Subject: A robot that vacuums and mops

Hello,

We sell floor-care appliances to households, many of them with pets. We now want a round floor robot that sweeps, vacuums and wipes with a damp cloth in one pass. We plan 30,000 a year.

It must pass under furniture with 95 mm of clearance and between chair legs 380 mm apart. With the mop fitted it may be 420 mm long, and with its tank empty it may weigh 3 kg. It should travel at 0.25 m/s or more, run for 50 minutes, and be full again within 6 hours. It should clean in parallel lanes, also in the dark, reach the skirting, cross 15 mm door sills, stay off stairs, and notice furniture at a push of 5 N or less. Expect use on most days for three years, on hard floors and short carpet.

It needs room for 0.35 litre of dust and 0.2 litre of water. Emptying the dust must not mean turning the robot over or taking the mop off. Hair must come out of the brushes without tools.

The ratings are already declared: 14.4 V and 31.4 W. The battery needs IEC 62133-2.

It must work with our present dock and wall adapter, both 24 V, 0.6 A. The dock's two sprung contacts are 64 mm apart and touch the underside 51 mm behind the nose, about 9 mm above the floor. It sends a level 38 kHz infrared beam at a height of 79 mm. The adapter has a 5.5 x 2.1 mm barrel plug. Our boundary tape is magnetic.

We have machining, sheet metal, welding, plastics, painting and assembly in house, and regular suppliers of castings, extrusions, rubber, textiles, springs, motors and electronics.

Regards,
Product management

# The design

**Filling a low disc**

The furniture gap and the chair legs set the envelope. I take 85 mm overall height and 345 mm across the bumper's rub strip. Energy comes next: 31.4 W for 50 minutes is 26 Wh. Four 18650 cells at 14.4 V and 2,150 mAh would hold 31 Wh, and miss the 50 minutes below 26 / 31 = 84% of their capacity, as is likely within three years. So I take cells of 3,000 mAh. They hold 43 Wh and last the 50 minutes down to 26.2 / 43.2 = 61%. I buy them as a finished pack with protection and thermistor, because the certificate then comes with it. At 0.5 A they would take 3 / 0.5 = 6 hours before the taper. A step-down charger of 0.6 A needs 3 / 0.6 = 5 hours plus the taper, and gives 0.6 x 16.8 = 10 W from the dock's 14.4 W.

For lanes in the dark a camera is out. A laser scanner needs about 20 mm above a lid that crowns at 77 mm, which makes 97 mm and fails the gap. So I steer by a gyroscope and by encoders on the wheel motors, though the heading drifts, which stays open. Only a 22.5 mm turret stands up from the top, at the nose. A 45 degree cone in its clear lens turns the dock's level beam down onto a receiver.

The dust bin could be a drawer in the tail. But the water tank belongs there too: it rises to 29 mm behind the body, and the bin's floor is at 17 mm, so the drawer would hit it. The bin therefore lifts out upward, from a well under a hinged lid. Battery and main board go ahead of the roller, the fan goes in the tail, and a caster swivels 139 mm ahead of the drive axle.

**Wheels beside a wide bin**

An in-line gearmotor takes 27 mm of motor and 15 mm of gearbox. Inboard of the tyre, whose inner face is 119 mm from the centreline, it ends at 77 mm, inside the bin well's wall at 81. Outboard it ends at 178 mm, outside the 170 mm shell. So the motor lies crosswise in the pivot sleeve of a trailing arm, and a flat train runs outboard of the tyre to the axle. The motor hardly moves as the arm swings, which spares its leads.

Three stages (12:42, 12:42, 12:54) give 55:1. With 5,300 rpm at the motor and a 62 mm tyre, that is 96 rpm and 0.31 m/s.

The sill sets the torque. I estimate 7.8 N on each tyre without the tank, and about 12 N with it full. To roll a 31 mm radius up a 15 mm edge takes 12 N x 26.6 mm = 0.32 N m, and the drive peaks at 0.4. At that peak the last mesh carries 0.4 / 0.0162 = 25 N. On 3.9 mm of module 0.6 tooth, with a form factor of 0.3, that is 35 MPa, which acetal and nylon stand at a short peak. Grip is less certain than torque: friction alone would need a coefficient of 26.6 / 16 = 1.7, more than rubber gives. So the tyre has two staggered rows of 1.5 mm blocks to hook the edge. If they slip, they must be deeper.

A spring on each arm pulls 6.8 N on a 36 mm horn, which gives 6.8 x 36 / 47 = 5.2 N at the tyre. That is less than the tyre's load, so the robot stands firmly on the arms' upper stops. The wheels can drop by up to 25 mm, but from 13 mm a switch at each arm tells the controller that the robot is lifted.

The belly is 12 mm above the floor, so a 15 mm sill must lift the nose. The retainer under the bumper slopes at 18 degrees from 14.5 to 16 mm, and a ramp behind it leads down to 9 mm.

**Dust up, water down**

The 42 mm roller turns 20 mm above the floor, so its blades and bristles reach 1 mm into it. A 7 W motor through 7.4:1 gives about 1,200 rpm. A floating roller housing would follow uneven floors better, but needs a hinge and a flexible throat to the bin. I fix it, and let a rubber lip behind the roller touch the floor. Two side brushes at 130 rpm sweep dirt inward.

Air goes up a throat, past a flap into the bin, through mesh and pleated filter, and along a duct to the fan. The fan is a bought 12 W brushless blower, since it runs fastest of all. Its rim speed of 41 m/s can give at most about 2 kPa (1.2 x 41²), so foam seals at the throat, filter and fan's eye matter. The jet spreads in an exhaust duct and leaves through foam and the rear grille.

A pump would dose the water, but needs electrical contacts on a wet part that people carry to the tap. Three felt wicks do without. The price is that they go on seeping while the robot is parked. Someone could slip on that water, so the tank's vent must sit where a valve in the chassis keeps it shut unless the robot drives. Whether the wicks then stop has to be tested.

**Furniture and stairs**

Five infrared boards behind the bumper's dark window slow the robot early. For contact the bumper slides 4 mm against two sprung levers, which break light barriers. Each spring gives 0.37 N/mm x 6 mm = 2.2 N, and through the lever ratio the pair ask for about 3 N at first touch and about 4 N at the end. At full speed the robot carries 0.5 x 2.5 x 0.31² = 0.12 J, far more than these springs absorb, so the bumper's wall lands on solid stops at the chassis lip and the deck.

The front cliff sensor looks down 31 mm ahead of the caster's stem. Only the driven wheels brake, and they carry about two thirds of the weight. With friction of 0.4 the robot skids about 18 mm, which leaves 13 mm, or about 40 ms, to react. Two more sensors watch the front flanks and two the rear.

**What it is made of**

At 30,000 a year the shell, housings and frames are injection moulded ABS, mostly with 2 mm walls, at least 0.55 degrees of draft on deep walls and rounded inside corners. Machining or forming sheet could not give so many bosses and seats at that rate. The lid is polycarbonate under a thin translucent paint, so that the clock and key lamps shine through. The cluster gears are acetal; the motor pinions and output gears are nylon. One cluster gear serves eight places and one sintered bronze bush five. Wheel axles are cold-headed steel, the dock's contact pads are stamped, nickel-plated brass, and seals are die-cut foam.

Leads run straight to plugs at the main board's edges. Long ones lie in moulded forks beside the wheel housings, with slack at the arms and the turret.

**Building and opening it**

The chassis takes sensors, pads, caster and roller unit first. Then come the wheel housings, the arms from below with their pivot pins, the side drives, fan and main board. The top is built apart on its frame and held by eight screws from below. Its leads are plugged in through the open nose, then the bumper is hung and its retainer screwed on. Battery, roller, brushes and tank come last. For service, a finger latch frees the roller guard, the side brushes pull off, and two screws open the battery door.

**Against the brief**

- Height 85 mm of 95, width 345 mm of 380 (357 mm over the soft side brushes) and length 375 mm of 420 with the mop: met. Mass: 2.5 kg of 3, met on the mass budget, to be weighed.
- Speed 0.31 m/s against 0.25: met. Running time 43 Wh / 31.4 W = 82 minutes: met with a new pack; ageing to be tested. The supplier's ageing curve must show that the pack keeps 61% of its capacity for three years. Charging in 6 hours: to be tested, because the taper has only the last hour.
- Ratings of 14.4 V and 31.4 W: met; the six motors take 27 W of it.
- Dust: 27 cm² x 15 cm, about 0.4 litre against 0.35: met. Water: about 0.1 litre in the flat tray and 0.14 in the crescent behind, 0.24 against 0.2: met.
- Emptying from above with the mop on, and hair out without tools: met.
- Skirting: the side brushes reach 6 mm beyond the rub strip: met along walls for sweeping. Wiping is missed there, as the cloth's bound edge lies 40 mm inside the strip. A wider cloth, or swinging the tail to the wall, has to be worked out.
- Sills of 15 mm: missed in part. Head on the ramps should lift it, still to be tested. At a slant, a square edge over 11.5 mm can strike one of the retainer's front skids, and then counts as an obstacle. A lower one can catch a front flank's cliff sensor, 8 mm above the floor, or a side brush's hub, at 4 mm. When stopped with nothing before the infrared boards, the controller must back off, turn square to the edge and try head on. A catch behind the bumper leaves the wheels slipping and their encoders counting, so how it notices the stop has to be worked out, and how it finds the edge's direction.
- Push of 5 N: to be tested with friction, above all at the bumper's ends. If it takes more there, the levers need softer springs.
- Lanes in the dark, stairs, short carpet and three years of use: to be tested. Drift and the brushed motors are the weak points. The gyroscope is not in the model yet; how far it drifts in 50 minutes, and what corrects it, must be worked out. Daily runs make 3 x 365 x 50 / 60 = 910 hours, for which the motors' suppliers must show brush life.
- Dock, adapter and tape: contacts (64 mm apart, 51 mm behind the nose, 8.6 mm up), beam height (79 mm, in a lens from 75.5 to 82), 5.5 x 2.1 mm socket and Hall sensors fit. The IEC 62133-2 certificate is to come from the pack's supplier.
- The fixed roller housing will clean uneven floors less well: open until its pick-up is tested. If that falls short, the housing must float.

The valve for the vent, the gyroscope, wiping up to the skirting and the turn toward sills are not yet in the model that follows. The valve holds up its release for tooling: without it a dry floor under the parked robot is missed. How the vent meets the chassis without letting water out, and what works the valve, have to be worked out. The turn must work before you sell the first robot. It changes no mould only if the sensors on board can notice a catch behind the bumper, so that has to be settled before the release too. So has the way to wipe along walls, since a wider cloth needs a wider tank.

design.py (build123d, millimetres) builds the pieces and their assembly, and ends with product, the parts list, where each made piece names the folder of its shop programs. Its other words: bodies: what moves as one, the first standing still; joins: how the copies of a body hold; joints: a tree, each at 0 in the pose drawn; stops: copies that meet at the end of a range; couples: gears, screws, belts and cables; followers: pushed along until they touch; rolls: how it runs on the floor; springs: their two ends; cables: drawn only; order: each copy with the way it comes from, and how far; show: about six seconds of the product at work; along: threaded on before the wire is fixed; limbs: a latch, tab or flap that bends as part of its piece; yearly: how many are made in a year; spec: the ratings, loads, sizes and flows of such a product; drives: what moves each axis. Part 1 of 4:

FILE: design.py
"""Round robot vacuum and mop. The nose points to -x, the robot's left side to -y."""

from functools import cache
from math import acos, atan2, cos, degrees, dist, hypot, radians, sin, sqrt, tan

from build123d import *


# ---- Body
WALL, LEAST_DRAFT = 2, 0.55
CORNER_R, ROOT_R = WALL / 2, WALL / 4  # in the corners between walls, and at the roots of ribs and bosses
SHUT_OFF, GATE_ROOM = 4, 0.6  # the lean of an edge where the mould's halves shut on each other, and the room beside a gate's mark
BELLY = 12  # underside of the chassis
FLOOR = BELLY + WALL
RIM_Z, BODY_R, BODY_LEAN = 21, 170, 2.5  # lower edge of the gold panels
NOSE_R, LIP_R, LIP_Z = 156, 162, (17.6, 19.6)  # the chassis inside the bumper
RAMPS, RAMP_ANGLE = ((0, 138), (32, 145), (-32, 145)), 11  # heading and start of the tail's three ramps
DECK_R, DECK_Z, DECK_TOP = 161, 63, 65
DOME_R, LID_CROWN, REAR_CROWN, SIDE_CROWN = 2000, 77, 78, 80
FIELD = ((-200, 153, 0), (-86, 93.5, 25), (0, 85, 750), (84, 93.5, 25), (200, 174, 0))  # inner edge of a trim
TRIM_W, TRIM_FOOT, SEAM = 5.5, 21.3, 0.2
FRONT_PANEL_R, SIDE_PANEL_R, LID_R, LID_FRONT = 151.5, 144.5, 126, -81.5
GRILLE_Z, GRILLE_PITCH, GRILLE_SLOT, GRILLE_COUNT, GRILLE_Y = 37, 4.4, 2.2, 6, 70
SOCKET_BEARING, SOCKET_W, SOCKET_H = 109, 15, 14
HINGE, HINGE_Y, HINGE_PIN, LID_OPEN, LID_SEAM = (-73.8, 69), 81, (75.9, 18), 93, 0.4
HINGE_SLOT, TROUGH, TROUGH_Z, TOE_REACH = (-14.2, 13), (-9.6, -1, 94.5), 60.8, 16.5  # from the hinge's axis
TAIL_T, HINGE_RIB_T, HINGE_RIB_Z = 3.4, 2.3, 51.5
GRILLE_OPEN = ((-67, -43), (-41, -17))  # where the grooves are open to the exhaust duct
LATCH_X, STRIKE_Z, STRIKE_W, STRIKE_T, CLAW_PIVOT, CLAW_OPEN = 112, (66, 68.15), (1.8, 3.6), 3, (3.4, 67), 40

# ---- Screws: thread-forming, their pilot and clearance holes and bosses
PILOT, CLEAR, BOSS = {2.2: 1.75, 2.6: 2.1}, {2.2: 2.4, 2.6: 2.9}, {2.2: 4.6, 2.6: 5.4}
WELLS, WELL_D, WELL_TOP = ((-138.5, 49), (-61, 101.5), (60, 128), (134, 71.5)), 9, 52
FRONT_SCREWS, FRONT_GATE = ((-104, -55), (-104, 55), (-130, 0)), (-150.5, -12.5)
REAR_SCREWS = ((142, 0), (112, -88), (112, 88))
SIDE_SCREWS = ((-72, 115), (5, 104), (85, 118), (66, 140))
TRIM_SCREWS = ((-50, 93), (44, 92.7))

# ---- Bumper
BUMPER_R, BUMPER_Z, BUMPER_LEAN, BUMPER_WALL, BUMPER_TRAVEL = 170.8, 17.3, 3, 3, 4
BUMPER_STEP, BUMPER_INNER, SHOULDER_INNER = 43, 156.5, 150
BUMPER_END = ((-8, 146), (3, 166), (3, 180))
BUMPER_SCREWS, BUMPER_SCREW_R, BUMPER_BOSS_TOP = (16.5, 48.5, 79.5), 164.5, 26
GUIDE_BEARING, GUIDE_R, GUIDE_D = 60, 154.5, 4
BUMPER_GATE = 9  # its bearing: beside the nose, where the retainer has its full width
WINDOW = ((-180, 25), (-15, 26.5, 2), (-15, 59, 2), (-120, 60, 2), (-125, 65, 2), (-180, 65.6))
WINDOW_T, WINDOW_SEAM, STRIP_R, STRIP_Z, STRIP_BEARING = 1.8, 0.25, 172.5, (32, 35), 84
RETAINER_R, RETAINER_Z, SKIDS = 160, 14.5, (29.5, 85)
RETAINER_RIM_Z, RETAINER_RAMP = 16, 18  # its underside slopes up to the rim, and rides onto a sill without pushing the bumper in
RETAINER_COUNTERBORE = 1.8  # its screws' heads lie flush, so that a sill doesn't catch them
TURRET_X, TURRET_D, LENS_Z, CAP_Z, HEIGHT = -157, 22.5, 75.5, 82, 85
EYES, EYE_R, EYE_Z = (-63, -31, 0, 31, 63), 150, 55  # obstacle boards
LEVER_PIVOT, LEVER_BEARING, LEVER_Z, LEVER_H = (-128, 80), 23, 32, 6
LEVER_SPRING_AT, LEVER_SPRING = 17, dict(wire=0.4, outer=5, active_coils=7, free_length=16, fitted_length=10)

# ---- Underside
CASTER_X, CASTER_SOCKET_D, CASTER_ROOF, CASTER_TRAIL, CASTER_D, CASTER_W = -122, 42, 26, 6, 18, 18
PAD_X, PAD_Y, PAD_L, PAD_W, PAD_R, PAD_T, PLINTH_Z = -121.5, 32, 20, 15.5, 2, 0.4, 9
CLIFFS = ((0, 152.7), (60, 155), (-60, 155), (120.5, 154), (-120.5, 154))  # bearing, radius
CLIFF_L, CLIFF_W, NOSE_SEAT = 18, 6.5, 19.8  # the middle sensor sits high, in a pocket of the nose ramp
NOSE_RAMP, NOSE_PLAN = ((-160.5, 16.5), (-142.5, PLINTH_Z)), ((-160.5, 12.5, 2), (-152, 14.5), (-134, 21))  # lifts the nose onto a 15 mm sill
DIMPLE, DIMPLE_D, DIMPLE_DEPTH = (-99.5, 28.5), 13, 0.8  # thumb rests ahead of the battery door
FORKS, FORK_SLOT, FORK_Z = ((38, 105), (38, -105), (66, -87)), 4.4, (28, 37)  # hold the long leads
SADDLE_FORK, SADDLE_FORK_Z = (-30, 110.6), (40, 48)  # one more on each wheel housing
DOOR = ((-46.5, 70.5, 11), (-92, 70.5, 3), (-97.5, 65.5, 2), (-114.5, 65.5, 4), (-114.5, 45.5, 4), (-97.5, 45.5, 3))
DOOR_SCREW, DOOR_TAB_Y = (-106.5, 55.5), 26
BAY, BAY_ROOF = (-94, -54.5, -68, 68), 35.5
RIB_T, TAIL_RIBS, TAIL_RIB_TOP, DECK_RIBS = 1.4, (-64, -44, -8, 8, 44, 64), 19.5, (-72, -40, -20, 20, 40, 72)
TANK_SOCKETS, TANK_SOCKET_TOP, TANK_PEGS = ((43, 89, 8.5), (98, 76, 14)), 21, (8.2, 10)
BRUSH_AT, BRUSH_R, DISH_R, DISH_DEPTH = (-89, 104.5), 74, 33, 2.5
BATTERY_PLUG, BATTERY_BLADES, BAY_NICHE = (-52.3, -54), (-4, 0, 4), (-48, -63, -45)  # beside the cells

# ---- Gears
MODULE, SHIFT, BACKLASH = 0.6, 0.3, 0.1
PINION, WHEEL_TEETH, AXLE_TEETH = 12, 42, 54
ROLLER_MODULE, ROLLER_TEETH = 0.8, (12, 48, 14, 26)
CASE_WALL, CASE_SPLIT, CASE_DEPTH, TIP_ROOM = 1.7, 7.5, 15, 0.8
CLUSTER_Z, STAGE_STEP, GEAR_W, PINION_W = 2.3, 3.3, 2.8, 4.4
PIN_D, PIN_SEAT, PIN_FLOOR, GEAR_PIN_L = 2, 1.97, 0.5, 13.8  # the gear pins are needle rollers, which are never over length
PIN_SLOT = 0.4  # a lid's second pin seat is so much longer than wide, toward the first
MOTOR_SCREWS, ROLLER_MOTOR_SCREWS, MOTOR_FLAT = 17, 16, 0.3
BUSH_BORE, BUSH_D, BUSH_L, BUSH_FLANGE, SHAFT_D, SHAFT_HEX = 6, 9, 8, (10.6, 1.2), 5.9, 4.8
SIDE_CASE_Z, SIDE_CASE_HEADING = 35, 240

# ---- Wheel modules
PIVOT, AXLE, ARM_Y, DROP = (-30, 23), (17, 31), 137.5, 30
TYRE_D, TYRE_W, TRACK, RIM_D, TREAD_BLOCKS = 62, 17, 255, 53, 36
SLEEVE_R, SLEEVE_L, HORN_R, HORN_W = 14, 29, 36, 7
HOOD_WALL, HOOD_ROOF, SPRING_Y = 1.8, 53.3, 147
# Each spring gives 5.2 N at its tyre, which carries 7.8 N without the tank: the arms stand on their upper stops.
ARM_SPRING = dict(wire=0.6, outer=5.5, active_coils=42, free_length=34, fitted_length=60)
COVER = ((-76.5, 113, 4), (-49, 113), (-49, 104), (1.5, 104, 2), (1.5, 118), (-17, 118), (-17, 137), (-28.5, 137), (-28.5, 153.5),
         (-42.5, 153.5), (-55, 142.8), (-63.2, 134.4), (-76.5, 126.7))
COVER_SCREWS = ((-66, 117, 16.6), (-48, 142, FLOOR), (-4, 112, FLOOR))  # x, y, underside of the boss
COVER_GATE = (1.5, 116)
HOOD_SCREWS, HOOD_EAR_Z = ((25, 111), (-52.5, 109), (45.5, 144.5)), 24

# ---- Roller
ROLLER, ROLLER_D, ROLLER_L, CORE_D, ROW_SWING = (-13, 20), 42, 150, 20, 4  # blades and bristles reach 1 mm into the floor
ROLLER_ROWS, ROLLER_TURN = 2, 47  # rows of blades, and as many of bristles
FRAME, FRAME_Z, MOUTH_X = (-43.5, 23.5, -99, 81), 6, (-29.7, 3.3)
FRAME_CLIP_Y, FRAME_CATCH_Z, BULGE_Z = 39, 22.5, 4.5
FRAME_SEAM = ((-37, -95), (-37, -46.5), (-47, -46.5), (-47, 46.5), (-37, 46.5), (-37, 77.7), (19.4, 77.7), (19.4, -95))
# The frame's latch is a U-spring with a finger tab; 6 N on the tab frees its barb
CATCH_X, CATCH_LEGS, CATCH_T, CATCH_Z, CATCH_BARB = (-21, -3), (-95.6, -99.4), 1.45, (7.5, 25), 0.9
LIP_SCREW_X, LIP_SCREW_PITCH, LIP_SEAT, LIP_T, LIP_GRIP = 13, 39, 9, 1.1, 0.95
FELT_T, FELT_BORE = 1, 5.6
CHAMBER_R, CHAMBER_Y, THROAT = 22, (-93, 77), (-2, 13, -40, 40)
ROLLER_MOTOR, ROLLER_CASE_Y = (-41, 47.5), 82
HOUSING_SCREWS, HOUSING_EAR_Z = ((28, 87), (28, -87), (-49, -84)), 22

# ---- Bin and air path
SLANT, SLANT_BIN = 40, 30.5  # the bin's inlet face: its slope, and its distance from the roller's axis
BIN = ((-6, -77, 5), (90, -77, 19), (90, 77, 19), (-6, 77, 5))
BIN_Z, BIN_WALL, BIN_GATE, FILTER_W, FILTER_Z = (17, 65), 1.8, (62, 0), 100, (25, 60)
BIN_WELL, BIN_CATCH_W, BIN_CATCH_Z, BIN_BARB = (-7, 92.7, 78.8), 8, 55, 0.9
BIN_RIM, BIN_SEAL_T, BIN_RAIL_X, THUMB_W, THUMB_DEPTH, FILTER_STOP_Y = 63.6, 2, 62, 22, 3.5, 47.5
FLAP, FLAP_X, FLAP_ROOT, FLAP_OPEN = (25.6, 84, 0.5), 6.2, 4, 55
HANDLE_PIVOT, HANDLE_Y, HANDLE_L, HANDLE_PIN = (40, 69.6), 48, 36, (45, 6)
FAN_AT, FAN_R, FAN_Z, FAN_OUTLET, EYE_D = (130, 20), 33.5, (20.7, 39.7), -52, 28
FAN_SCREWS, FAN_BOSS_TOP = ((143.3, 56.6), (107.6, 52), (121, -31.5)), 22.5
DUCT_X, DUCT_Y, DUCT_Z, DUCT_WALL, DUCT_SCREWS = (BIN_WELL[1], 150), (-32, 48), (42, 56), 1.6, ((103, -36.5), (103, 52.5))
EXHAUST_BEARING, EXHAUST_R, EXHAUST_Y, EXHAUST_Z = 197, 143, (-21, 34), (20.6, 61.6)  # the duct from the fan's flange to the grille
NOZZLE_Y, FAN_FLANGE, EXHAUST_FOAM_R, EXHAUST_GATE = (1.2, 23.9), (-5, 29, 44), 155, (6, 52)

# ---- Boards
MAIN_BOARD, MAIN_Z, MAIN_SCREWS = (-126, -57, -70, 70), 42, ((-121.5, 49), (-121.5, -49), (-62, 62), (-62, -62))
KEY_BOARD, KEY_Z, KEY_T, KEY_SCREWS, MASK_TOP = (-64, -17, -60, 60), 66, 1.2, ((-56, 30), (-56, -30)), 72.4
PLUGS = {"right wheel": (-77, 65), "right brush": (-90, 65), "right sensors": (-105, 65), "left wheel": (-77, -65), "left brush": (-90, -65),
         "left sensors": (-105, -65), "keys": (-121, 38), "eyes": (-121, 21), "front sensors": (-121, 4), "dock": (-121, -7.5), "pads": (-121, -16),
         "roller": (-62, 50), "switch": (-70.5, 30), "fan": (-62, -7), "socket": (-62, -19), "battery": (-70.5, -36)}
SIDE_ENTRY = ("switch", "battery")  # these two face the tail: upright, they would leave their wires no room under the deck
KEY_PLUG, EYE_BOARD, EYE_PLUG = (-43, -14), (-11, 9, -11, 11), (-7.5, 0)
KEY_PAD, KEY_PAD_X = (7, 8), -1.2  # conductive foam from each electrode to the lid
KEYS, CLOCK = ((-50, 0), (-32, -49), (-32, -29), (-32, 29), (-32, 49)), (-32, 0)
CLOCK_SIZE = (12.8, 40.2, 7)  # a four-digit LED module, whose face lies 0.5 under the lid

# ---- Tank
TANK = ((38, 100, 8), (91, 100, 14), (127, 143, 24), (201, 68, 163))
TANK_Z, TANK_WALL, TANK_TOP, FILLER_X, FILLER_D = 2.6, 2.2, 29, 184, 12
TANK_SHOULDER, FILLER_Z, FILLER_RECESS_Y = 26, 27, 27  # the plug lies in a recess across the crescent
WICKS, WICK_D, VENT_D, TAPES = ((68, -60), (68, 0), (68, 60)), 6, 1, ((52, 52), (150, 45))
TANK_TRAY_X, TANK_KNEE, WELD_H, PEG_SQUEEZE = 122, 16.5, 0.4, 0.2
CLOTH_SEAM_X = 83
CLOTH_T, CLOTH_TOP = 3, 2  # its free thickness, and the room for it: the tank squeezes its pile by 1 mm


# ---------------------------------------------------------------- shapes that recur
def slope(angle):
    return tan(radians(angle))


def polar(r, angle, centre=(0, 0)):
    return centre[0] + r * cos(radians(angle)), centre[1] + r * sin(radians(angle))


def bearing(r, angle):
    """A place at that angle from the nose, toward the right side."""
    return polar(r, 180 - angle)


def facing(angle, r=0, z=0):
    """A frame on that bearing whose x points outward."""
    return Rot(0, 0, 180 - angle) * Pos(r, 0, z)


def heading(a, b):
    return degrees(atan2(b[1] - a[1], b[0] - a[0]))


def both(points):
    return [(p[0], side * p[1], *p[2:]) for p in points for side in (1, -1)]


def symmetric(half):
    return [*half, *((p[0], -p[1], *p[2:]) for p in reversed(half))]


def rect(x0, x1, y0, y1, r=0):
    return [(x0, y0, r), (x1, y0, r), (x1, y1, r), (x0, y1, r)]


def centred(at, length, width, r=0):
    return rect(at[0] - length / 2, at[0] + length / 2, at[1] - width / 2, at[1] + width / 2, r)


def outline(points, inset=0.0, z=0.0):
    """A polygon of corners (x, y) or (x, y, radius), set in by inset."""
    spots = [Vector(p[0], p[1], z) for p in points]
    way = 1 if sum(a.cross(b).Z for a, b in zip(spots, spots[1:] + spots[:1])) > 0 else -1
    corners = []
    for k, spot in enumerate(spots):
        before, after = (spot - spots[k - 1]).normalized(), (spots[(k + 1) % len(spots)] - spot).normalized()
        corner = spot + Vector(0, 0, way).cross(before + after) * (inset / (1 + before.dot(after)))
        if len(points[k]) < 3 or not points[k][2]:
            corners.append([corner])
            continue
        r = max(points[k][2] - inset * (1 if before.cross(after).Z * way > 0 else -1), 0.3)
        half = acos(before.dot(after)) / 2
        corners.append([corner - before * r * tan(half), corner + (after - before).normalized() * r * (1 / cos(half) - 1), corner + after * r * tan(half)])
    edges = []
    for this, following in zip(corners, corners[1:] + corners[:1]):
        edges += [Edge.make_three_point_arc(*this)] if len(this) == 3 else []
        edges.append(Edge.make_line(this[-1], following[0]))
    return Wire(edges)


def slab(points, z0, z1, draft=0.7, inset=0.0):
    """That outline from z0 to z1, narrowing by the draft on its way."""
    if not draft:
        return Solid.extrude(Face(outline(points, inset, z0)), (0, 0, z1 - z0))
    return Solid.make_loft([outline(points, inset, z0), outline(points, inset + abs(z1 - z0) * slope(draft), z1)], ruled=True)


def box(x0, x1, y0, y1, z0, z1):
    return slab(rect(x0, x1, y0, y1), z0, z1, 0)


def peg(at, d, z0, z1, draft=0.7):
    """Diameter d at z0, narrowing by the draft toward z1."""
    base, height = Plane((at[0], at[1], z0), (1, 0, 0), (0, 0, z1 - z0)), abs(z1 - z0)
    return Solid.make_cone(d / 2, d / 2 - height * slope(draft), height, base) if draft else Solid.make_cylinder(d / 2, height, base)


def bore(at, d, z0, z1):
    return peg(at, d, z0, z1, 0)


def pilot(at, size, mouth, end):
    """The cored hole for a thread-forming screw of that size."""
    return peg(at, PILOT[size] + 0.08, mouth, end, LEAST_DRAFT)


def rod(start, end, d):
    way = Vector(end) - Vector(start)
    return Solid.make_cylinder(d / 2, way.length, Plane(start, z_dir=way))


def hexagon(across, z0, z1, draft=LEAST_DRAFT):
    return slab([polar(across / sqrt(3), 60 * k) for k in range(6)], z0, z1, draft)


def lead_in(at, d, mouth, way, size=0.3):
    """The chamfer at the mouth of a hole of diameter d that runs that way along z."""
    return peg(at, d + 2 * size, mouth, mouth + way * (size + 0.1), 45)


def hexagon_end(across, start, end):
    """A hexagon on a shaft, with a chamfered tip."""
    tip = end + (0.5 if start > end else -0.5)
    return hexagon(across, start, tip) + hexagon(across - 2 * abs(tip - start) * slope(LEAST_DRAFT), tip, end, 35)


def hexagon_socket(across, mouth, end):
    land = mouth + (0.5 if end > mouth else -0.5)
    return hexagon(across + slope(35), mouth, land, 35) + hexagon(across, land, end)


def along_y(points, y0, y1, inset=0.0):
    """An outline in x and z, drawn from y0 to y1."""
    return Plane.XZ * slab(points, -y0, -y1, 0, inset)


def along_x(points, x0, x1):
    """An outline in y and z, drawn from x0 to x1."""
    return Plane.YZ * slab(points, x0, x1, 0)


def turned(points, start=0, sweep=360):
    """A profile of (r, z) revolved about z; a point (r, z, "arc") is the middle of an arc."""
    spots, edges = [Vector(p[0], 0, p[1]) for p in points], []
    for k, spot in enumerate(spots):
        if len(points[k]) == 3:
            edges.append(Edge.make_three_point_arc(spots[k - 1], spot, spots[(k + 1) % len(spots)]))
        elif len(points[(k + 1) % len(spots)]) == 2:
            edges.append(Edge.make_line(spot, spots[(k + 1) % len(spots)]))
    return Solid.revolve(Face(Wire(edges).rotate(Axis.Z, start)), sweep, Axis.Z)


def round_nose(points, reach):
    return turned(points, 180 - reach, 2 * reach)


def crown(apex, r):
    return apex - DOME_R + sqrt(DOME_R**2 - r * r)


def domed(apex, r0, r1):
    return [(r0, crown(apex, r0)), ((r0 + r1) / 2, crown(apex, (r0 + r1) / 2), "arc"), (r1, crown(apex, r1))]


def dome(apex):
    return Solid.make_sphere(DOME_R, Plane((0, 0, apex - DOME_R), (0, 0, -1), (1, 0, 0)))


def body_r(z):
    return BODY_R - (z - RIM_Z) * slope(BODY_LEAN)


def bumper_r(z):
    return BUMPER_R - (z - BUMPER_Z) * slope(BUMPER_LEAN)


def under_slant(distance, y0=-120, y1=120):
    """All that lies under the slanted plane at that distance from the roller's axis."""
    foot = polar(distance, 90 - SLANT, ROLLER)
    ends = [polar(reach, -SLANT, foot) for reach in (-70, 70)]
    return along_y([*ends, *(polar(-70, 90 - SLANT, end) for end in reversed(ends))], y0, y1)


def level_edges(shape, z):
    return shape.edges().filter_by(lambda edge: all(abs(edge.position_at(t).Z - z) < 0.01 for t in (0, 0.5, 1)))


def rounded(shape, r, z):
    """A filled shape with its edges on that level rounded."""
    return shape.fillet(r, level_edges(shape, z))


def rounded_below(shape, r, top):
    """A filled shape with its sharp edges rounded, but for those of its top."""
    return shape.fillet(r, sharp_edges(shape, 0, top))


def sharp_edges(shape, low, high, fold=10):
    """The edges between those levels in which two faces meet at more than that angle."""
    normals = {edge: [] for edge in shape.edges() if low + 0.01 < edge.position_at(0.5).Z < high - 0.01}
    for face in shape.faces():
        for edge in set(face.edges()) & set(normals):
            normals[edge].append(face.normal_at(edge.position_at(0.5)))
    return ShapeList(edge for edge, (a, *others) in normals.items() if others and a.get_angle(others[0]) > fold)


def roots(shape, z, way=1):
    """The inside corners where walls, ribs and bosses rise (way 1) or hang (way -1) from the flat face on that level."""
    flat = {edge for face in shape.faces().filter_by(Axis.Z) if face.normal_at().Z * way > 0 for edge in level_edges(face, z)}
    return ShapeList(edge for face in shape.faces() for edge in face.edges()
                     if edge in flat and (face.center().Z - z) * way > 0.01 and abs(face.normal_at(edge.position_at(0.5)).Z) < 0.7)


def rooted(shape, z, way=1, r=ROOT_R):
    """A wall, rib or boss with a round where it leaves the flat face on that level; its foot lies within that face's wall."""
    low, high = shape.bounding_box().min, shape.bounding_box().max
    footed = shape + box(low.X - 2 * r, high.X + 2 * r, low.Y - 2 * r, high.Y + 2 * r, z - way * 0.2, z)
    return footed.fillet(r, roots(footed, z, way))


def gate_relief(angle, r, z, width=8):
    """A shallow notch in a seat on that level, from r outward, for the gate mark of the piece that stands on it."""
    return facing(angle) * slab(rect(r, r + 30, -width / 2, width / 2), z - GATE_ROOM, z, -20)


def left(right_hand_piece):
    return mirror(right_hand_piece, Plane.XZ)


CUT, KEEP = Mode.SUBTRACT, Mode.INTERSECT


# ---------------------------------------------------------------- top covers
def panel_bosses(places, apex, size=2.6):
    """Bosses from a domed panel down to the deck, and their pilot holes."""
    tops = [crown(apex, hypot(*at)) for at in places]
    return ([peg(at, BOSS[size], DECK_TOP, top - 1, -0.7) for at, top in zip(places, tops)],
            [pilot(at, size, DECK_TOP, top - 1.2) for at, top in zip(places, tops)])


def field(inset=0.0):
    return slab(symmetric(FIELD), 0, 90, 0, inset)


def make_front_panel():
    edge, top, across = LID_FRONT - LID_SEAM, crown(LID_CROWN, LID_FRONT), Axis((0, 0, LID_CROWN - DOME_R), (1, 0, 0))
    swing = Plane.XZ * outline([(edge, 90), (edge, top - 0.6), (edge - 2.2, top - 2.6), (edge - 2.2, 60), (0, 60), (0, 90)])  # room for the lid's edge
    with BuildPart() as panel:
        add(round_nose([*domed(LID_CROWN, 70, FRONT_PANEL_R - 0.6), (FRONT_PANEL_R, 70.6), (FRONT_PANEL_R + 0.1, DECK_TOP), (FRONT_PANEL_R - 1.5, DECK_TOP),
                        *domed(LID_CROWN - WALL, FRONT_PANEL_R - 1.7, 70)], 60))
        add(field(SEAM), mode=KEEP)
        add(Solid.revolve(Face(swing.rotate(across, -5)), 10, across), mode=CUT)
        add(peg((TURRET_X + BUMPER_TRAVEL, 0), TURRET_D + 3, 60, 80, -0.7), mode=CUT)
        bosses, pilots = panel_bosses(FRONT_SCREWS, LID_CROWN)
        add(bosses)
        add(pilots, mode=CUT)
    return panel.part


def side_envelope(inset=0.0):
    top = SIDE_CROWN - inset
    return turned([(80, RIM_Z - inset), (body_r(RIM_Z - inset) - inset, RIM_Z - inset), (body_r(70.8) - inset, 70.8 - inset * 0.4),
                   *domed(top, 165.3 - inset * 0.4, 80)], 25, 130)


def bumper_bay(grow=0.0, draft=0.7, end=((10, 166), (9.5, 180))):
    """What a side panel leaves free for the bumper."""
    corner = [(-200, 0), (-1, 0), (-1, SIDE_PANEL_R - 0.5), *end, (-200, 180)]
    return slab(corner, 85, 15, 0.6, -0.5 - grow) - peg((0, 0), 2 * (SIDE_PANEL_R - grow), 75, 10, -draft) - peg((0, 0), 2 * (SIDE_PANEL_R - grow), 75, 90, 0.7)


def panel_hollow():
    """Cuts a side panel's inner walls back under the deck; the edge of its front flange leans"""
    return peg((0, 0), 2 * (DECK_R - 2), DECK_TOP, 0, -SHUT_OFF)


@cache
def make_right_panel():
    bay, inside = bumper_bay(1.6, end=[(17, 180)]), side_envelope(WALL)
    room = inside.fillet(CORNER_R, sharp_edges(inside, DECK_TOP, SIDE_CROWN).sort_by(SortBy.LENGTH)[-2:]) - bay
    along_bay = sharp_edges(room, RIM_Z, SIDE_CROWN, 50).filter_by(lambda edge: bay.distance_to(edge.position_at(0.5)) < 0.01)
    lip_root = along_bay.filter_by(lambda edge: edge.position_at(0.5).Z > DECK_TOP or edge.position_at(0.5).Y > DECK_R)
    with BuildPart() as panel:
        add(side_envelope() - bumper_bay())
        add(room.fillet(ROOT_R, lip_root), mode=CUT)
        add(panel_hollow(), mode=CUT)
        add(field(-TRIM_W), mode=CUT)
        add(facing(SOCKET_BEARING) * slab(centred((BODY_R, 0), 20, SOCKET_W + 0.6), RIM_Z - 1, RIM_Z + SOCKET_H + 0.1), mode=CUT)
        bosses, pilots = panel_bosses(SIDE_SCREWS, SIDE_CROWN)
        add(bosses)
        add(pilots, mode=CUT)
    return panel.part


def make_left_panel():
    return left(make_right_panel())


def grille_heights():
    return [GRILLE_Z + k * GRILLE_PITCH for k in range(GRILLE_COUNT)]


def grille_slots():
    return [box(145, 175, *span, z - GRILLE_SLOT / 2 + 0.1, z + GRILLE_SLOT / 2 - 0.1) for z in grille_heights() for span in GRILLE_OPEN]


def make_rear_panel():
    inner = LID_R + 0.6
    with BuildPart() as panel:
        add(turned([(inner - 0.1, DECK_TOP), (inner, crown(LID_CROWN, inner)), *domed(REAR_CROWN, 134, 165), (body_r(68.7), 68.7), (BODY_R, RIM_Z),
                    (BODY_R - WALL, RIM_Z), (body_r(67.8) - WALL, 67.8), *domed(REAR_CROWN - WALL, 164.2, 134), (inner + 1.7, 71.1), (inner + 1.5, DECK_TOP)],
                    -55, 110))
        fillet(level_edges(panel.part, 71.1) + level_edges(panel.part, 67.8), CORNER_R)
        add(field(SEAM), mode=KEEP)
        for z in grille_heights():
            low, high = z - GRILLE_SLOT / 2, z + GRILLE_SLOT / 2
            groove = turned([(body_r(z) - 0.9, low), (175, low - 0.6), (175, high + 0.6), (body_r(z) - 0.9, high)], -30, 60)
            add(groove & box(100, 180, -GRILLE_Y, GRILLE_Y, 0, 80), mode=CUT)
        add(grille_slots(), mode=CUT)
        bosses, pilots = panel_bosses(REAR_SCREWS, REAR_CROWN)
        add(bosses)
        add(pilots, mode=CUT)
    return panel.part


def trim_envelope():
    return turned([(0, 0), (body_r(0), 0), (body_r(70), 70), (158, 80), (0, 80)], -90)


def trim_terraces():
    """All that lies under three domed steps within the strip's thickness."""
    return dome(LID_CROWN - 0.7) + (dome(LID_CROWN + 0.5) - field(-1.4)) + (dome(SIDE_CROWN - 1.3) - field(-3.9))


def trim_sections():
    """Sections of the right trim: it climbs from the centre field to the side panel."""
    path = Wire([e for e in outline(symmetric(FIELD)).edges() if min(v.Y for v in e.vertices()) > 0])
    count, sections = 44, []
    for k in range(count + 1):
        share = 0.205 + 0.63 * k / count
        spot, way = path.position_at(share), path.tangent_at(share)
        if path.position_at(0).X > 0:
            spot, way = path.position_at(1 - share), -path.tangent_at(1 - share)
        inner, outer = (spot + Vector(-way.Y, way.X) * u for u in (0, TRIM_W - SEAM))
        low, high = crown(LID_CROWN, inner.length), crown(SIDE_CROWN, outer.length) - 0.1
        sections.append(Wire.make_polygon([Vector(p.X, p.Y, z) for p, z in zip((inner, outer, outer, inner), (low, high, high - 2.2, low - 1.6))]))
    return sections


@cache
def make_right_trim():
    skirt = turned([(BODY_R - WALL, TRIM_FOOT), (BODY_R + 1, TRIM_FOOT), (BODY_R + 1, 75), (body_r(75) - WALL, 75)], 35, 20)
    # the tail narrows by the draft toward its foot
    tail = (skirt & slab(symmetric(FIELD), 75, 10, LEAST_DRAFT, SEAM - TRIM_W)) - slab(symmetric(FIELD), 75, 10, -LEAST_DRAFT)
    keeper = peg((HINGE[0], sum(HINGE_PIN) + 1.6), 2.8, HINGE[1] - 1.2, 78, -0.7)  # keeps the hinge pin from walking out
    with BuildPart() as trim:
        add([tail, keeper, *(peg(at, 4.2, DECK_TOP, 78, -0.7) for at in TRIM_SCREWS)])
        add(trim_terraces(), mode=KEEP)
        add(Solid.make_loft(trim_sections()))
        add(trim_envelope(), mode=KEEP)
        add(round_nose([(SIDE_PANEL_R, 60), (180, 60), (180, 85), (SIDE_PANEL_R, 85)], 80), mode=CUT)
        add([pilot(at, 2.2, DECK_TOP, 73.4) for at in TRIM_SCREWS], mode=CUT)
    return trim.part


def make_left_trim():
    return left(make_right_trim())


def swung(u, v):
    """Where a point that is (u, v) from the hinge's axis on the open lid lies on the shut one."""
    return polar(hypot(u, v), heading((0, 0), (u, v)) - LID_OPEN, HINGE)


def tail_back():
    """The sloping back of a hinge tail, from its heel up to the lid's edge."""
    return swung(10, -12.8), (LID_FRONT + LID_SEAM, HINGE[1] + 2)


def strike():
    """The arrow head that the push latch's claws close behind"""
    (tip, shoulder), (neck, head), root = STRIKE_Z, STRIKE_W, crown(LID_CROWN, LATCH_X) - 1
    half = [(0.7, tip), (head / 2, shoulder - 0.6), (head / 2, shoulder), (neck / 2, shoulder), (neck / 2 + 0.05, root)]
    return along_x([*half, *((-y, z) for y, z in reversed(half))], LATCH_X - 3, LATCH_X + 3) & slab(centred((LATCH_X, 0), STRIKE_T, 10), tip, root, -0.7)


def make_lid():
    (x, z), edge, catch = HINGE, LID_FRONT + LID_SEAM, DECK_Z - HINGE[1]
    # Each rib runs on into a tail, whose toe swings up under the deck and stops the lid
    rib = [swung(11.3, -3), swung(HINGE_SLOT[1] - 1, catch), swung(TOE_REACH, catch), swung(TOE_REACH, catch - 4.3), *tail_back(), (edge, 76), (88, 76),
           (86, DECK_TOP + 1.7),
           (x + 20, DECK_TOP + 0.3), (x + 7, DECK_TOP + 0.3)]
    with BuildPart() as lid:
        add(box(edge - 2, LID_R + 2, -100, 100, 50, 90) & dome(LID_CROWN))
        add(dome(LID_CROWN - WALL), mode=CUT)
        for side in (1, -1):
            plan = Pos(0, side * HINGE_Y) * slab(symmetric([(x - 20, TAIL_T / 2), (x + 25, TAIL_T / 2), (92, 0.9)]), 76.5, 50, LEAST_DRAFT)
            add(along_y(rib, -100, 100) & plan & dome(LID_CROWN - 1))
            add(slab(centred((10, side * 68), 16, RIB_T), 76.5, BIN_Z[1] + 2.1, LEAST_DRAFT) & dome(LID_CROWN - 1))  # holds the bin down on its seal
        add(strike())
        fillet([root for face in lid.faces().filter_by(GeomType.SPHERE) for wire in face.inner_wires() for root in wire.edges()], ROOT_R)
        add(bore((0, 0), 2 * LID_R, 50, 80) & field(0.3), mode=KEEP)
        add(box(edge - 3, edge, -100, 100, tail_back()[1][1], 90), mode=CUT)
        add(rod((x, -HINGE_Y - 2, z), (x, HINGE_Y + 2, z), PIN_D + 0.1), mode=CUT)
    return lid.part


def make_light_mask():
    rim = rect(*KEY_BOARD, 3)
    with BuildPart() as mask:
        add(slab(rim, DECK_TOP, MASK_TOP, 1, -1.9))
        add(slab(rim, DECK_TOP, MASK_TOP - 1.5, 1, -0.4), mode=CUT)
        add([peg(at, 8, MASK_TOP, KEY_Z + KEY_T) for at in KEY_SCREWS])
        fillet(roots(mask.part, MASK_TOP - 1.5, -1), 0.75)
        fillet(level_edges(mask.part, MASK_TOP), 2.25)
        add([peg(at, 5.4, KEY_Z + 2.8, MASK_TOP + 1, -0.7) for at in KEY_SCREWS] + [bore(at, CLEAR[2.6], KEY_Z, KEY_Z + 3) for at in KEY_SCREWS], mode=CUT)
        with BuildSketch(Plane.XY.offset(MASK_TOP)):
            with Locations(*KEYS):
                Circle(6.5)
            with Locations(CLOCK):
                RectangleRounded(CLOCK_SIZE[0] + 1.2, CLOCK_SIZE[1] + 1.2, 0.6)
        extrude(amount=-2, mode=CUT)
    return mask.part


# ---------------------------------------------------------------- bumper
def bumper_body(inset=0.0, inner=(BUMPER_INNER, SHOULDER_INNER)):
    """Two raised shoulders and the low brow between them, as one filled shape; with an inset, the room under them."""
    foot, drop = BUMPER_Z - 4 * inset, inset * WALL / BUMPER_WALL
    shoulders = [(inner[1], foot), (bumper_r(foot) - inset, foot), (bumper_r(70 - drop / 2) - inset, 70 - drop / 2), (162 - inset * 0.2, 73.8 - drop),
                 (inner[1], 73.8 - drop + (162 - inner[1]) * 0.06)]
    over_brow = [(100, 60 if not inset else 72), (inner[0] - 0.1, 60 if not inset else 72), (inner[0], 70.4 - drop + (164.5 - inner[0]) * 0.05),
                 (164.5 - inset * 0.3, 70.4 - drop), (171.8 - inset * 1.4, 63.6), (185, 63.6), (185, 85), (100, 85)]
    nose = slab([(0, 0), bearing(300, BUMPER_STEP), bearing(300, -BUMPER_STEP)], 62, 84, -42, 10 - inset * 0.9)
    return round_nose(shoulders, 100) - (round_nose(over_brow, 60) & nose)


def bumper_reach(inset=0.0):
    return slab(symmetric([(-190, 180), *reversed(BUMPER_END)]), 80, 10, -0.6, inset + 0.6)


def window_band(inner, outer, inset=0.0):
    return round_nose([(bumper_r(20) - inner, 20), (bumper_r(20) - outer, 20), (bumper_r(70) - outer, 70), (bumper_r(70) - inner, 70)], 89) & along_y(WINDOW,
        -180, 180, inset)


def bumper_screws():
    return both([bearing(BUMPER_SCREW_R, a) for a in BUMPER_SCREWS])


def bumper_stop(z0, z1):
    """The bumper's wall lands on two of these, at the chassis' lip and at the deck"""
    r = bumper_r(z1) - BUMPER_WALL - BUMPER_TRAVEL
    return round_nose([(150, z0), (r, z0), (r, z1), (150, z1)], 10)


def eye_openings():
    return [Plane.YZ * slab(centred((bearing(166, a)[1], EYE_Z - 5), 22 * cos(radians(a)) + 2, 13, 2), -30, -175, -0.7) for a in EYES]


def eye_edges():
    """Blunts the rear edge of the outer two openings, which meet the wall at a flat angle"""
    low, high = EYE_Z - 11, EYE_Z + 1
    return [along_y([(-70, low), (-63.6, low), (-62, high), (-70, high)], side * 153.5, side * 160) for side in (1, -1)]


def sill_relief():
    """Widens the seam under the middle of the window, for the window's gate mark"""
    low, high = WINDOW[0][1] + WINDOW_SEAM - GATE_ROOM, WINDOW[0][1] + 1
    return round_nose([(bumper_r(low) - WINDOW_T, low), (BUMPER_R + 1, low - 0.05), (BUMPER_R + 1, high), (bumper_r(high) - WINDOW_T, high)], 2.5)


def make_bumper():
    with BuildPart() as bumper:
        add(bumper_body())
        add(bumper_body(BUMPER_WALL, (140, 135)), mode=CUT)
        add(bumper_reach(), mode=KEEP)
        add([slab([bearing(BUMPER_INNER - 0.2, side * 40), bearing(BUMPER_INNER - 0.4, side * (BUMPER_STEP + 1)), bearing(SHOULDER_INNER - 0.5, side * 48),
                   bearing(140, side * 40)], 60, 80, 0)
             for side in (1, -1)] + [window_band(WINDOW_T, -3)], mode=CUT)
        add([*eye_openings(), *eye_edges(), sill_relief()], mode=CUT)
        add([peg((TURRET_X, 0), TURRET_D, LENS_Z, 68.6, -LEAST_DRAFT),  # the turret's foot
             peg((TURRET_X, 0), TURRET_D - 0.2, 69, 66, -1) & round_nose([(165, 66), (bumper_r(66) - 0.1, 66), (bumper_r(69), 69), (165, 69)], 10)])
        add([bore((TURRET_X, 0), TURRET_D - 4, LENS_Z, LENS_Z - 3), peg((TURRET_X, 0), TURRET_D - 6, LENS_Z, 71.2), bore((TURRET_X, 0), 6, 68, 72)], mode=CUT)
        for a in BUMPER_SCREWS:
            for side in (1, -1):
                add(facing(side * a) * slab([(BUMPER_SCREW_R - 2.3, -2.3, 2.2), (168.1, -2.3), (168.1, 2.3), (BUMPER_SCREW_R - 2.3, 2.3, 2.2)], BUMPER_Z,
                    BUMPER_BOSS_TOP, -0.7))
        add([pilot(at, 2.2, BUMPER_Z, BUMPER_BOSS_TOP - 1.2) for at in bumper_screws()], mode=CUT)
        add([facing(side * a) * slab(rect(r, r + 6, -0.6, 0.6), DECK_TOP + 0.1, top, -0.7)  # ribs that slide on the deck
             for side in (1, -1) for a, r, top in ((8, 157.2, 69.4), (27, 157.2, 69.4), (68, 152, 73))])
        add([peg(at, GUIDE_D - 0.1, DECK_Z - 0.5, 73, -0.6) for at in both([bearing(GUIDE_R, GUIDE_BEARING)])])
    return bumper.part


def rub_strip(play=0.0):
    low, high = STRIP_Z[0] - play, STRIP_Z[1] + play
    root = bumper_r(sum(STRIP_Z) / 2) - 0.4
    return round_nose([(root, low), (STRIP_R - 0.6, low), (STRIP_R, low + 0.6), (STRIP_R, high - 0.6), (STRIP_R - 0.6, high), (root, high)], STRIP_BEARING + 1) \
        & box(-180, bearing(BODY_R, STRIP_BEARING)[0] + play, -180, 180, 0, 50)


def make_window():
    with BuildPart() as window:
        add(window_band(WINDOW_T, 0, WINDOW_SEAM))
        add(rub_strip(0.1), mode=CUT)
    return window.part


def make_rub_strip():
    with BuildPart() as strip:
        add(rub_strip())
    return strip.part


def retainer_relief():  # under the bumper's gate
    return gate_relief(BUMPER_GATE, BUMPER_R - 2.2, BUMPER_Z)


def make_retainer():
    edge = BUMPER_R - 0.2
    ramp_foot = edge - (RETAINER_RIM_Z - RETAINER_Z) / slope(RETAINER_RAMP)
    skid, skids = rect(RETAINER_R + 0.3, edge - 1.6, -5, 5, 2), [facing(side * a) for a in SKIDS for side in (1, -1)]
    with BuildPart() as retainer:
        add(round_nose([(RETAINER_R, RETAINER_Z), (ramp_foot, RETAINER_Z), (edge, RETAINER_RIM_Z), (edge, BUMPER_Z), (RETAINER_R, BUMPER_Z)], 95))
        add(slab(symmetric([(-190, 180), *reversed(BUMPER_END)]), 20, 10, 0), mode=KEEP)
        add([place * slab(skid, RETAINER_Z, RETAINER_Z - 3, 20) for place in skids])
        add([place * slab(skid, RETAINER_Z, RETAINER_RIM_Z, -3) for place in skids])
        add([place * slab(skid, BUMPER_Z, RETAINER_Z - 0.8, 3, 2.4) for place in skids], mode=CUT)
        add([slab(rect(-165, -150, -16, 16, 3), 10, 20, 0), slab(symmetric([(-64, 143), (-49, 156.7), (10, 156.7)]), 10, 20, 0),
             *(facing(a) * slab(rect(150, 163.5, -17, 17, 3), 10, 20, 0) for a in (59.5, -59.5))], mode=CUT)
        with BuildSketch(Plane.XY.offset(RETAINER_Z)):
            with Locations(*bumper_screws()):
                Circle(2.3)
        extrude(amount=RETAINER_COUNTERBORE, taper=1, mode=CUT)
        add([retainer_relief(), *(bore(at, CLEAR[2.2], 10, 20) for at in bumper_screws())], mode=CUT)
    return retainer.part


def make_turret_lens():
    """A clear drum round a prism. The prism's hollow 45 degree cone reflects the dock's level beam straight down onto the receiver."""
    r, seat, prism, top, floor = TURRET_D / 2 - 0.2, TURRET_D / 2 - 2.03, 5.5, CAP_Z - 0.5, LENS_Z - 0.8
    with BuildPart() as lens:
        add(turned([(seat - 1.6, LENS_Z - 2.8), (seat, LENS_Z - 2.8), (seat, LENS_Z), (r, LENS_Z), (r - 0.1, CAP_Z), (seat, CAP_Z), (seat - 0.06, floor + 1.5),
                    (prism + 0.56, floor + 1.5), (prism + 0.5, top), (prism, top), (0, top - prism), (0, floor), (seat - 1.65, floor)]))
    return lens.part


def make_turret_cap():
    r, seat = TURRET_D / 2, TURRET_D / 2 - 2.06
    with BuildPart() as cap:
        add(turned([(0, HEIGHT), (r - 0.6, HEIGHT), (r, HEIGHT - 0.6), (r, CAP_Z), (seat, CAP_Z), (seat, CAP_Z - 1.4), (seat - 1.5, CAP_Z - 1.4),
                    (seat - 1.5, HEIGHT - 2), (0, HEIGHT - 2)]))
    return cap.part

# ---------------------------------------------------------------- chassis
def tub(inset=0.0):
    """The chassis as a filled shape; with an inset, the room in it."""
    low, high = BELLY + inset, 30 if inset else LIP_Z[1]
    tail = ([(0, low), (157.6, low), (165.9, 17.8), (166.2, 30), (0, 30)] if inset else
            [(0, low), (158, low), (169, 16.5), (BODY_R, RIM_Z), (167.7, RIM_Z), (167.6, RIM_Z + 3), (0, RIM_Z + 3)])
    ramps = [Rot(0, 0, a) * along_y([(start - 20, low - 20 * slope(RAMP_ANGLE)), (start + 50, low + 50 * slope(RAMP_ANGLE)), (start + 50, 0), (start - 20, 0)],
                                    -130, 130) for a, start in RAMPS]
    rear, nose = turned(tail, 180) - ramps, peg((0, 0), 2 * (NOSE_R - 0.2 - inset), low, high, -1.5)
    if inset == WALL:
        rear, nose = rear.fillet(CORNER_R, sharp_edges(rear, 17, 25, 45)), rounded(nose, CORNER_R, low)
    shape = rear & slab(symmetric([(3, 156), (9.5, 170), (9.5, 180), (180, 180)]), 10, 31, -0.7, inset)
    shape += [nose - ramps, slab(symmetric([(-60, 141.5), (-44, 155.9), (12, 155.9)]), low, high, -0.7, inset),
              *(facing(a) * slab(rect(140, r + 5.6, -12.5, 12.5, 3), low, high, -0.7, inset) for a, r in CLIFFS[1:3])]
    shape -= [facing(side * SKIDS[0]) * slab(rect(NOSE_R - 2.6, 170, -7, 7, 2), 10, 31, 1.5, -inset) for side in (1, -1)]
    shape -= [dish(side, inset) for side in (1, -1)]
    bulge = along_y([(-51, 18.3), (-25, BULGE_Z), (6, BULGE_Z), (18, 18.3)], 76, 104, inset * 0.9) & slab(rect(-55, 30, 72, 102), low + 0.5, 0, 1, inset)
    prow = slab(symmetric(NOSE_PLAN), PLINTH_Z + inset, high, -0.7, inset)
    return shape + [plinth(inset), bulge, prow] - under_nose_ramp(inset)


def under_nose_ramp(inset=0.0):
    foot, angle = NOSE_RAMP[1], heading(*NOSE_RAMP)
    ends = [polar(inset, angle + 90, polar(reach, angle, foot)) for reach in (-30, 10)]
    return along_y([*ends, (ends[1][0], 0), (ends[0][0], 0)], -70, 70)


def nose_pocket(grow=0.0):
    """Takes the middle cliff sensor; grown, its outside."""
    return facing(*CLIFFS[0]) * slab(rect(-CLIFF_W / 2 - 2 - grow * 1.8, CLIFF_W / 2 + 2 + grow, -CLIFF_L / 2 - 2.2 - grow, CLIFF_L / 2 + 2.2 + grow, 1.5 + grow),
                                     NOSE_SEAT + grow, PLINTH_Z, -0.7)


def dimple(at):
    r = (DIMPLE_D**2 / 4 + DIMPLE_DEPTH**2) / (2 * DIMPLE_DEPTH)
    return Solid.make_sphere(r, Plane((*at, BELLY + DIMPLE_DEPTH - r), (0, 0, -1), (1, 0, 0))) & box(at[0] - 7.5, at[0], at[1] - 8, at[1] + 8, BELLY - 0.3, FLOOR)


def bay_plan():
    (x0, x1, y0, y1), (x, near, far) = BAY, BAY_NICHE
    return [(x0, y0, 2), (x1, y0, 2), (x1, near), (x, near, 1.5), (x, far, 1.5), (x1, far), (x1, y1, 2), (x0, y1, 2)]


def fork(at, foot, seat, top, slot=FORK_SLOT):
    """Two prongs that hold leads, or a sensor, lying along x."""
    return slab(centred(at, 1.6, slot + 3.2), top, foot, -LEAST_DRAFT) - slab(centred(at, 6, slot), seat, top + 1, -LEAST_DRAFT)


def plinth(inset=0.0):
    """Carries the two pads; a ramp leads up to each, and its back is cut away round the caster."""
    front, rear, y = PAD_X - 13.5, PAD_X + 13.5, PAD_Y + 11
    plan = symmetric([(front, y, 5), (rear, y, 5), (rear, 24), (rear - 6, 16)])
    ramp = along_y([(front - 13.5, BELLY), (front + 5, PLINTH_Z + 0.5), (front + 5, FLOOR + 3), (front - 13.5, FLOOR + 3)], -60, 60, inset)
    return slab(plan, PLINTH_Z + inset, BELLY + inset + 0.5, -8, inset) + (ramp & slab(rect(front - 20, front + 8, -y + 0.5, y - 0.5), PLINTH_Z, FLOOR + 1, -3, inset))


def dish(side, lift=0.0):
    deep = BELLY + DISH_DEPTH + lift
    hollow = Pos(BRUSH_AT[0], side * BRUSH_AT[1]) * turned([(0, 8), (DISH_R + 3.6, 8), (DISH_R + 3.6, BELLY - 1 + lift), (DISH_R - 9, deep), (0, deep)])
    return hollow - facing(side * CLIFFS[1][0], CLIFFS[1][1]) * slab(rect(-6.6, 25, -12.6, 12.6, 2), 7, 20, 0, lift * 0.8)


def lever_frame(side):
    """At the pivot of a bumper lever, x toward its tip; y points into the robot."""
    pivot, tip = [(p[0], side * p[1]) for p in (LEVER_PIVOT, lever_tip())]
    return Pos(*pivot, LEVER_Z) * Rot(0, 0, heading(pivot, tip)) * Rot(0 if side > 0 else 180, 0, 0)


def lever_tip():
    return bearing(bumper_r(LEVER_Z + LEVER_H / 2) - BUMPER_WALL - 2, LEVER_BEARING)


def lever_place(side, x, y):
    spot = (lever_frame(side) * Pos(x, y)).position
    return spot.X, spot.Y


LEVER_TOP = LEVER_Z + LEVER_H / 2 + 0.2
BARRIER, BARRIER_EAR, BARRIER_Z = (-8.5, 19.4), 8.5, 26.5  # light barrier in the lever's frame
BARRIER_W, BARRIER_FORK, BARRIER_FORK_H = 6, 3.6, 1.8  # its base, and the fork beyond the beam that keeps it from turning about its screw


def barrier_fork():
    at, ear = (lever_place(1, BARRIER[0], BARRIER[1] + y) for y in (-BARRIER_FORK, BARRIER_EAR))
    return Pos(*at) * Rot(0, 0, heading(at, ear)) * fork((0, 0), FLOOR - 0.5, BARRIER_Z, BARRIER_Z + BARRIER_FORK_H, BARRIER_W + 0.3)


def side_case_frame(side):
    """The side gearbox hangs motor up; its x points from the brush to between the clusters."""
    return Pos(BRUSH_AT[0], side * BRUSH_AT[1], SIDE_CASE_Z) * Rot(0, 0, side * SIDE_CASE_HEADING) * Rot(180, 0, 0)


def side_ears():
    return [polar(22, a, (centres(MODULE, PINION, WHEEL_TEETH) / sqrt(3), 0)) for a in (0, 120, 240)]


def side_screws():
    return [tuple((side_case_frame(side) * Pos(*ear)).position)[:2] for side in (1, -1) for ear in side_ears()]


def centres(module, a, b):
    return module * (a + b) / 2


def chassis_bosses():
    """Place, foot and top of each boss that takes a screw from above."""
    ears = SIDE_CASE_Z - CASE_SPLIT - 2
    return [*((at, LIP_Z[0] if hypot(*at) > 150 else FLOOR - 0.5, ears) for at in side_screws()),
            *((at, FLOOR - 0.5, HOOD_EAR_Z) for at in both(HOOD_SCREWS)), *((at, FLOOR - 0.5, HOUSING_EAR_Z) for at in HOUSING_SCREWS),
            *((at, FLOOR + (0.5 if at[0] > 140 else -0.5), FAN_BOSS_TOP) for at in FAN_SCREWS),
            *((at, BAY_ROOF + 0.2 if at[0] > BAY[0] else FLOOR - 0.5, MAIN_Z) for at in MAIN_SCREWS),
            *((lever_place(side, BARRIER[0], BARRIER[1] + BARRIER_EAR), FLOOR + 1, BARRIER_Z) for side in (1, -1))]


def pad_slots():
    return [centred((PAD_X + end * (PAD_L / 2 + 0.6), y), 1.1, 6.2) for y in (PAD_Y, -PAD_Y) for end in (1, -1)]


def rim_reliefs():  # under the gates of the rear panel, behind the tank, and of the side panels, at the rim's front ends
    return [gate_relief(angle, BODY_R - WALL, RIM_Z, 10) for angle in (180, 94.5, -94.5)]


@cache
def make_chassis():
    door, caster, sides = symmetric(DOOR), (CASTER_X, 0), (1, -1)
    wells, sockets = both(WELLS), both(TANK_SOCKETS)
    tower = rounded(peg(caster, CASTER_SOCKET_D + 2 * WALL + 0.1, PLINTH_Z, CASTER_ROOF + WALL), CORNER_R + WALL, CASTER_ROOF + WALL)
    bay = rounded(slab(bay_plan(), FLOOR, BAY_ROOF + WALL, 0.7, -WALL), CORNER_R + WALL, BAY_ROOF + WALL)
    inside = tub(WALL / 2)
    flip = lambda side, shape: shape if side > 0 else left(shape)
    with BuildPart() as chassis:
        add(tub())
        add(round_nose([(150, LIP_Z[0]), (LIP_R, LIP_Z[0]), (LIP_R, LIP_Z[1]), (150, LIP_Z[1])], 69))
        add(bumper_stop(*LIP_Z))
        add(tub(WALL), mode=CUT)
        add([slab(rect(x - 3.2, x + BUMPER_TRAVEL + 3.2, y - 3.2, y + 3.2, 3), LIP_Z[0] - 0.1, 25, 0) for x, y in bumper_screws()[:4]], mode=CUT)
        add([box(0, 14, side * 150, side * far, low, 30) for side in sides for far, low in ((175, RIM_Z), (156.2, LIP_Z[1]))], mode=CUT)

        # battery bay, caster tower, screw wells and tank sockets
        add([rooted(slab(door, FLOOR - 0.5, FLOOR + 2, 0, -2), FLOOR) & slab(door, 0, 50, 0, -2.6), rooted(bay, FLOOR + 2) & slab(door, 0, 50, 0, -1.9),
             tower & (inside + box(-160, -80, -40, 40, BELLY + 0.5, 40)), nose_pocket(WALL) & (inside + box(-170, -140, -20, 20, LIP_Z[0] + 0.5, 30)),
             peg(caster, 8, CASTER_ROOF - 0.5, CASTER_ROOF + 8),
             *(peg(at, WELL_D + 3.6, BELLY + 1.5, WELL_TOP) for at in wells), *(peg(at, at[2] + 3.6, BELLY + 1, TANK_SOCKET_TOP + WALL) for at in sockets),
             *(peg(at, BOSS[2.6], FLOOR + 1, FLOOR + 8) for at in both([DOOR_SCREW]))])

        # bosses, rails and seats
        add([peg(at, BOSS[2.6], top, foot, -0.6) for at, foot, top in chassis_bosses()])
        for side in sides:
            seat = [lever_place(1, LEVER_SPRING_AT + x, 1.2 + LEVER_SPRING["fitted_length"] + y) for x, y in
                    ((-4.3, -2.5), (-2.8, -2.5), (-2.8, 0), (2.8, 0), (2.8, -2.5), (4.3, -2.5), (4.3, 1.5), (-4.3, 1.5))]
            shelf = [lever_place(1, LEVER_SPRING_AT + x, 1.2 + LEVER_SPRING["fitted_length"] + y) for x, y, _ in rect(-0.7, 0.7, -2.5, 0.5)]
            add([flip(side, shape) for shape in (
                slab(seat, LEVER_Z + 3.5, FLOOR - 0.5, -0.6), slab(shelf, LEVER_Z - 2.6, FLOOR - 0.5, -0.6), barrier_fork(),
                peg(LEVER_PIVOT, 5.8, LEVER_Z - LEVER_H / 2 - 0.1, FLOOR - 0.5, -0.6), peg(LEVER_PIVOT, 4.55, LEVER_Z - 4, LEVER_TOP, 0.6),
                slab(rect(4, 43, 154, 155.9), FLOOR - 0.2, LIP_Z[1]), slab(rect(-47, 32, 102, 103.6), FLOOR - 0.5, 21),
                *(facing(SOCKET_BEARING) * slab(rect(159, 163.9, y - 0.9, y + 0.9), RIM_Z + 10, 15.8, -0.6) for y in (-SOCKET_W / 2 - 1.1, SOCKET_W / 2 + 1.1)),
                facing(SOCKET_BEARING) * slab(rect(158, 167, -0.8, 0.8), RIM_Z, 15.9, -0.6))])
        add([slab(rect(x, x + 2, y - 4, y + 4), FLOOR - 0.5, FRAME_CATCH_Z) for x in (FRAME[0] - 2.1, FRAME[1] + 0.1) for y in (FRAME_CLIP_Y, -FRAME_CLIP_Y)])
        add([fork(at, FLOOR - 0.5, *FORK_Z) for at in FORKS])
        fillet(roots(chassis.part, FLOOR).filter_by(lambda edge: edge.is_closed), ROOT_R)
        ribs = ([slab(rect(99, 170, y - RIB_T / 2, y + RIB_T / 2), BELLY, TAIL_RIB_TOP) for y in TAIL_RIBS]
                + [slab(centred((x, 0), RIB_T, 2 * TAIL_RIBS[-1]), FLOOR - 0.5, TAIL_RIB_TOP) for x in (114, 134)])
        add(rooted(ribs[0] + ribs[1:], FLOOR) & inside)
        add([facing(side * SOCKET_BEARING) * box(164.2, 175, -SOCKET_W / 2 - 2.3, SOCKET_W / 2 + 2.3, RIM_Z, 30) for side in sides] + rim_reliefs(), mode=CUT)

        # openings from below
        add([slab(door, BELLY - 1, FLOOR, 0, -SEAM), rounded(slab(bay_plan(), FLOOR - 0.5, BAY_ROOF), CORNER_R, BAY_ROOF), nose_pocket(),
             rounded(peg(caster, CASTER_SOCKET_D + 0.1, PLINTH_Z - 1, CASTER_ROOF), CORNER_R, CASTER_ROOF),
             peg(caster, 4.3, CASTER_ROOF - 1, CASTER_ROOF + 9, LEAST_DRAFT),
             *(rounded(peg(at, WELL_D, BELLY - 1, WELL_TOP - WALL), CORNER_R, WELL_TOP - WALL) for at in wells),
             *(bore(at, CLEAR[2.6], WELL_TOP - 3, WELL_TOP + 1) for at in wells),
             *(peg(at, at[2], BELLY - 1, TANK_SOCKET_TOP) for at in sockets), *(pilot(at, 2.6, FLOOR, FLOOR + 8) for at in both([DOOR_SCREW]))], mode=CUT)
        add([slab(rect(*FRAME, 1), 13, 22, -0.7), slab(rect(*FRAME, 1), 13, 0, -0.7), slab(rect(CATCH_X[0] - 1, CATCH_X[1] + 1, CATCH_LEGS[1] - CATCH_T - 0.15, -98), 10, 16, 0),
             slab(rect(CATCH_X[0] - 2, CATCH_X[1] + 2, -105, -98), 10, BELLY + 0.5, 0), slab(rect(CATCH_X[1] + 3, 19, -105, -100.3), 10, BELLY + 0.5, 0),
             slab(rect(26, 55, -32.5, 32.5, 2), 10, BELLY + 0.3, 0),
             *(facing(a, r) * slab(centred((0, 0), CLIFF_W + 0.2, CLIFF_L + 0.2), 10, 17 if a else 23, 0) for a, r in CLIFFS), *map(dimple, both([DIMPLE])),
             *(bore(at, 14, 10, 19) for at in both([BRUSH_AT])), *(slab(slot, 8, 12, 0) for slot in pad_slots()),
             *(box(-51, DOOR[0][0] + SEAM, y - 6.3, y + 6.3, 13, 17) for y in (DOOR_TAB_Y, -DOOR_TAB_Y)),
             slab(centred(BATTERY_PLUG, 5.8, 14, 0.5), BAY_ROOF - 1, 40, 0)], mode=CUT)
        for side in sides:
            add([flip(side, shape) for shape in (slab(COVER, 10, 17, 0, -SEAM), slab(rect(-18, 51, 117.6, 138, 2), 10, 16, 0),
                slab(rect(-30, 38, 136, 153.6, 1), 10, 16, 0),
                slab(centred(COVER_GATE, 2 * GATE_ROOM, 5), 10, 16, 0))], mode=CUT)  # room for the wheel cover's gate mark
        add([pilot(at, 2.2 if at in MAIN_SCREWS else 2.6, top, max(foot + 0.9, top - 20)) for at, foot, top in chassis_bosses()]
            + [pilot(at, 2.2, LEVER_TOP, LEVER_TOP - 16) for at in both([LEVER_PIVOT])], mode=CUT)
    return chassis.part
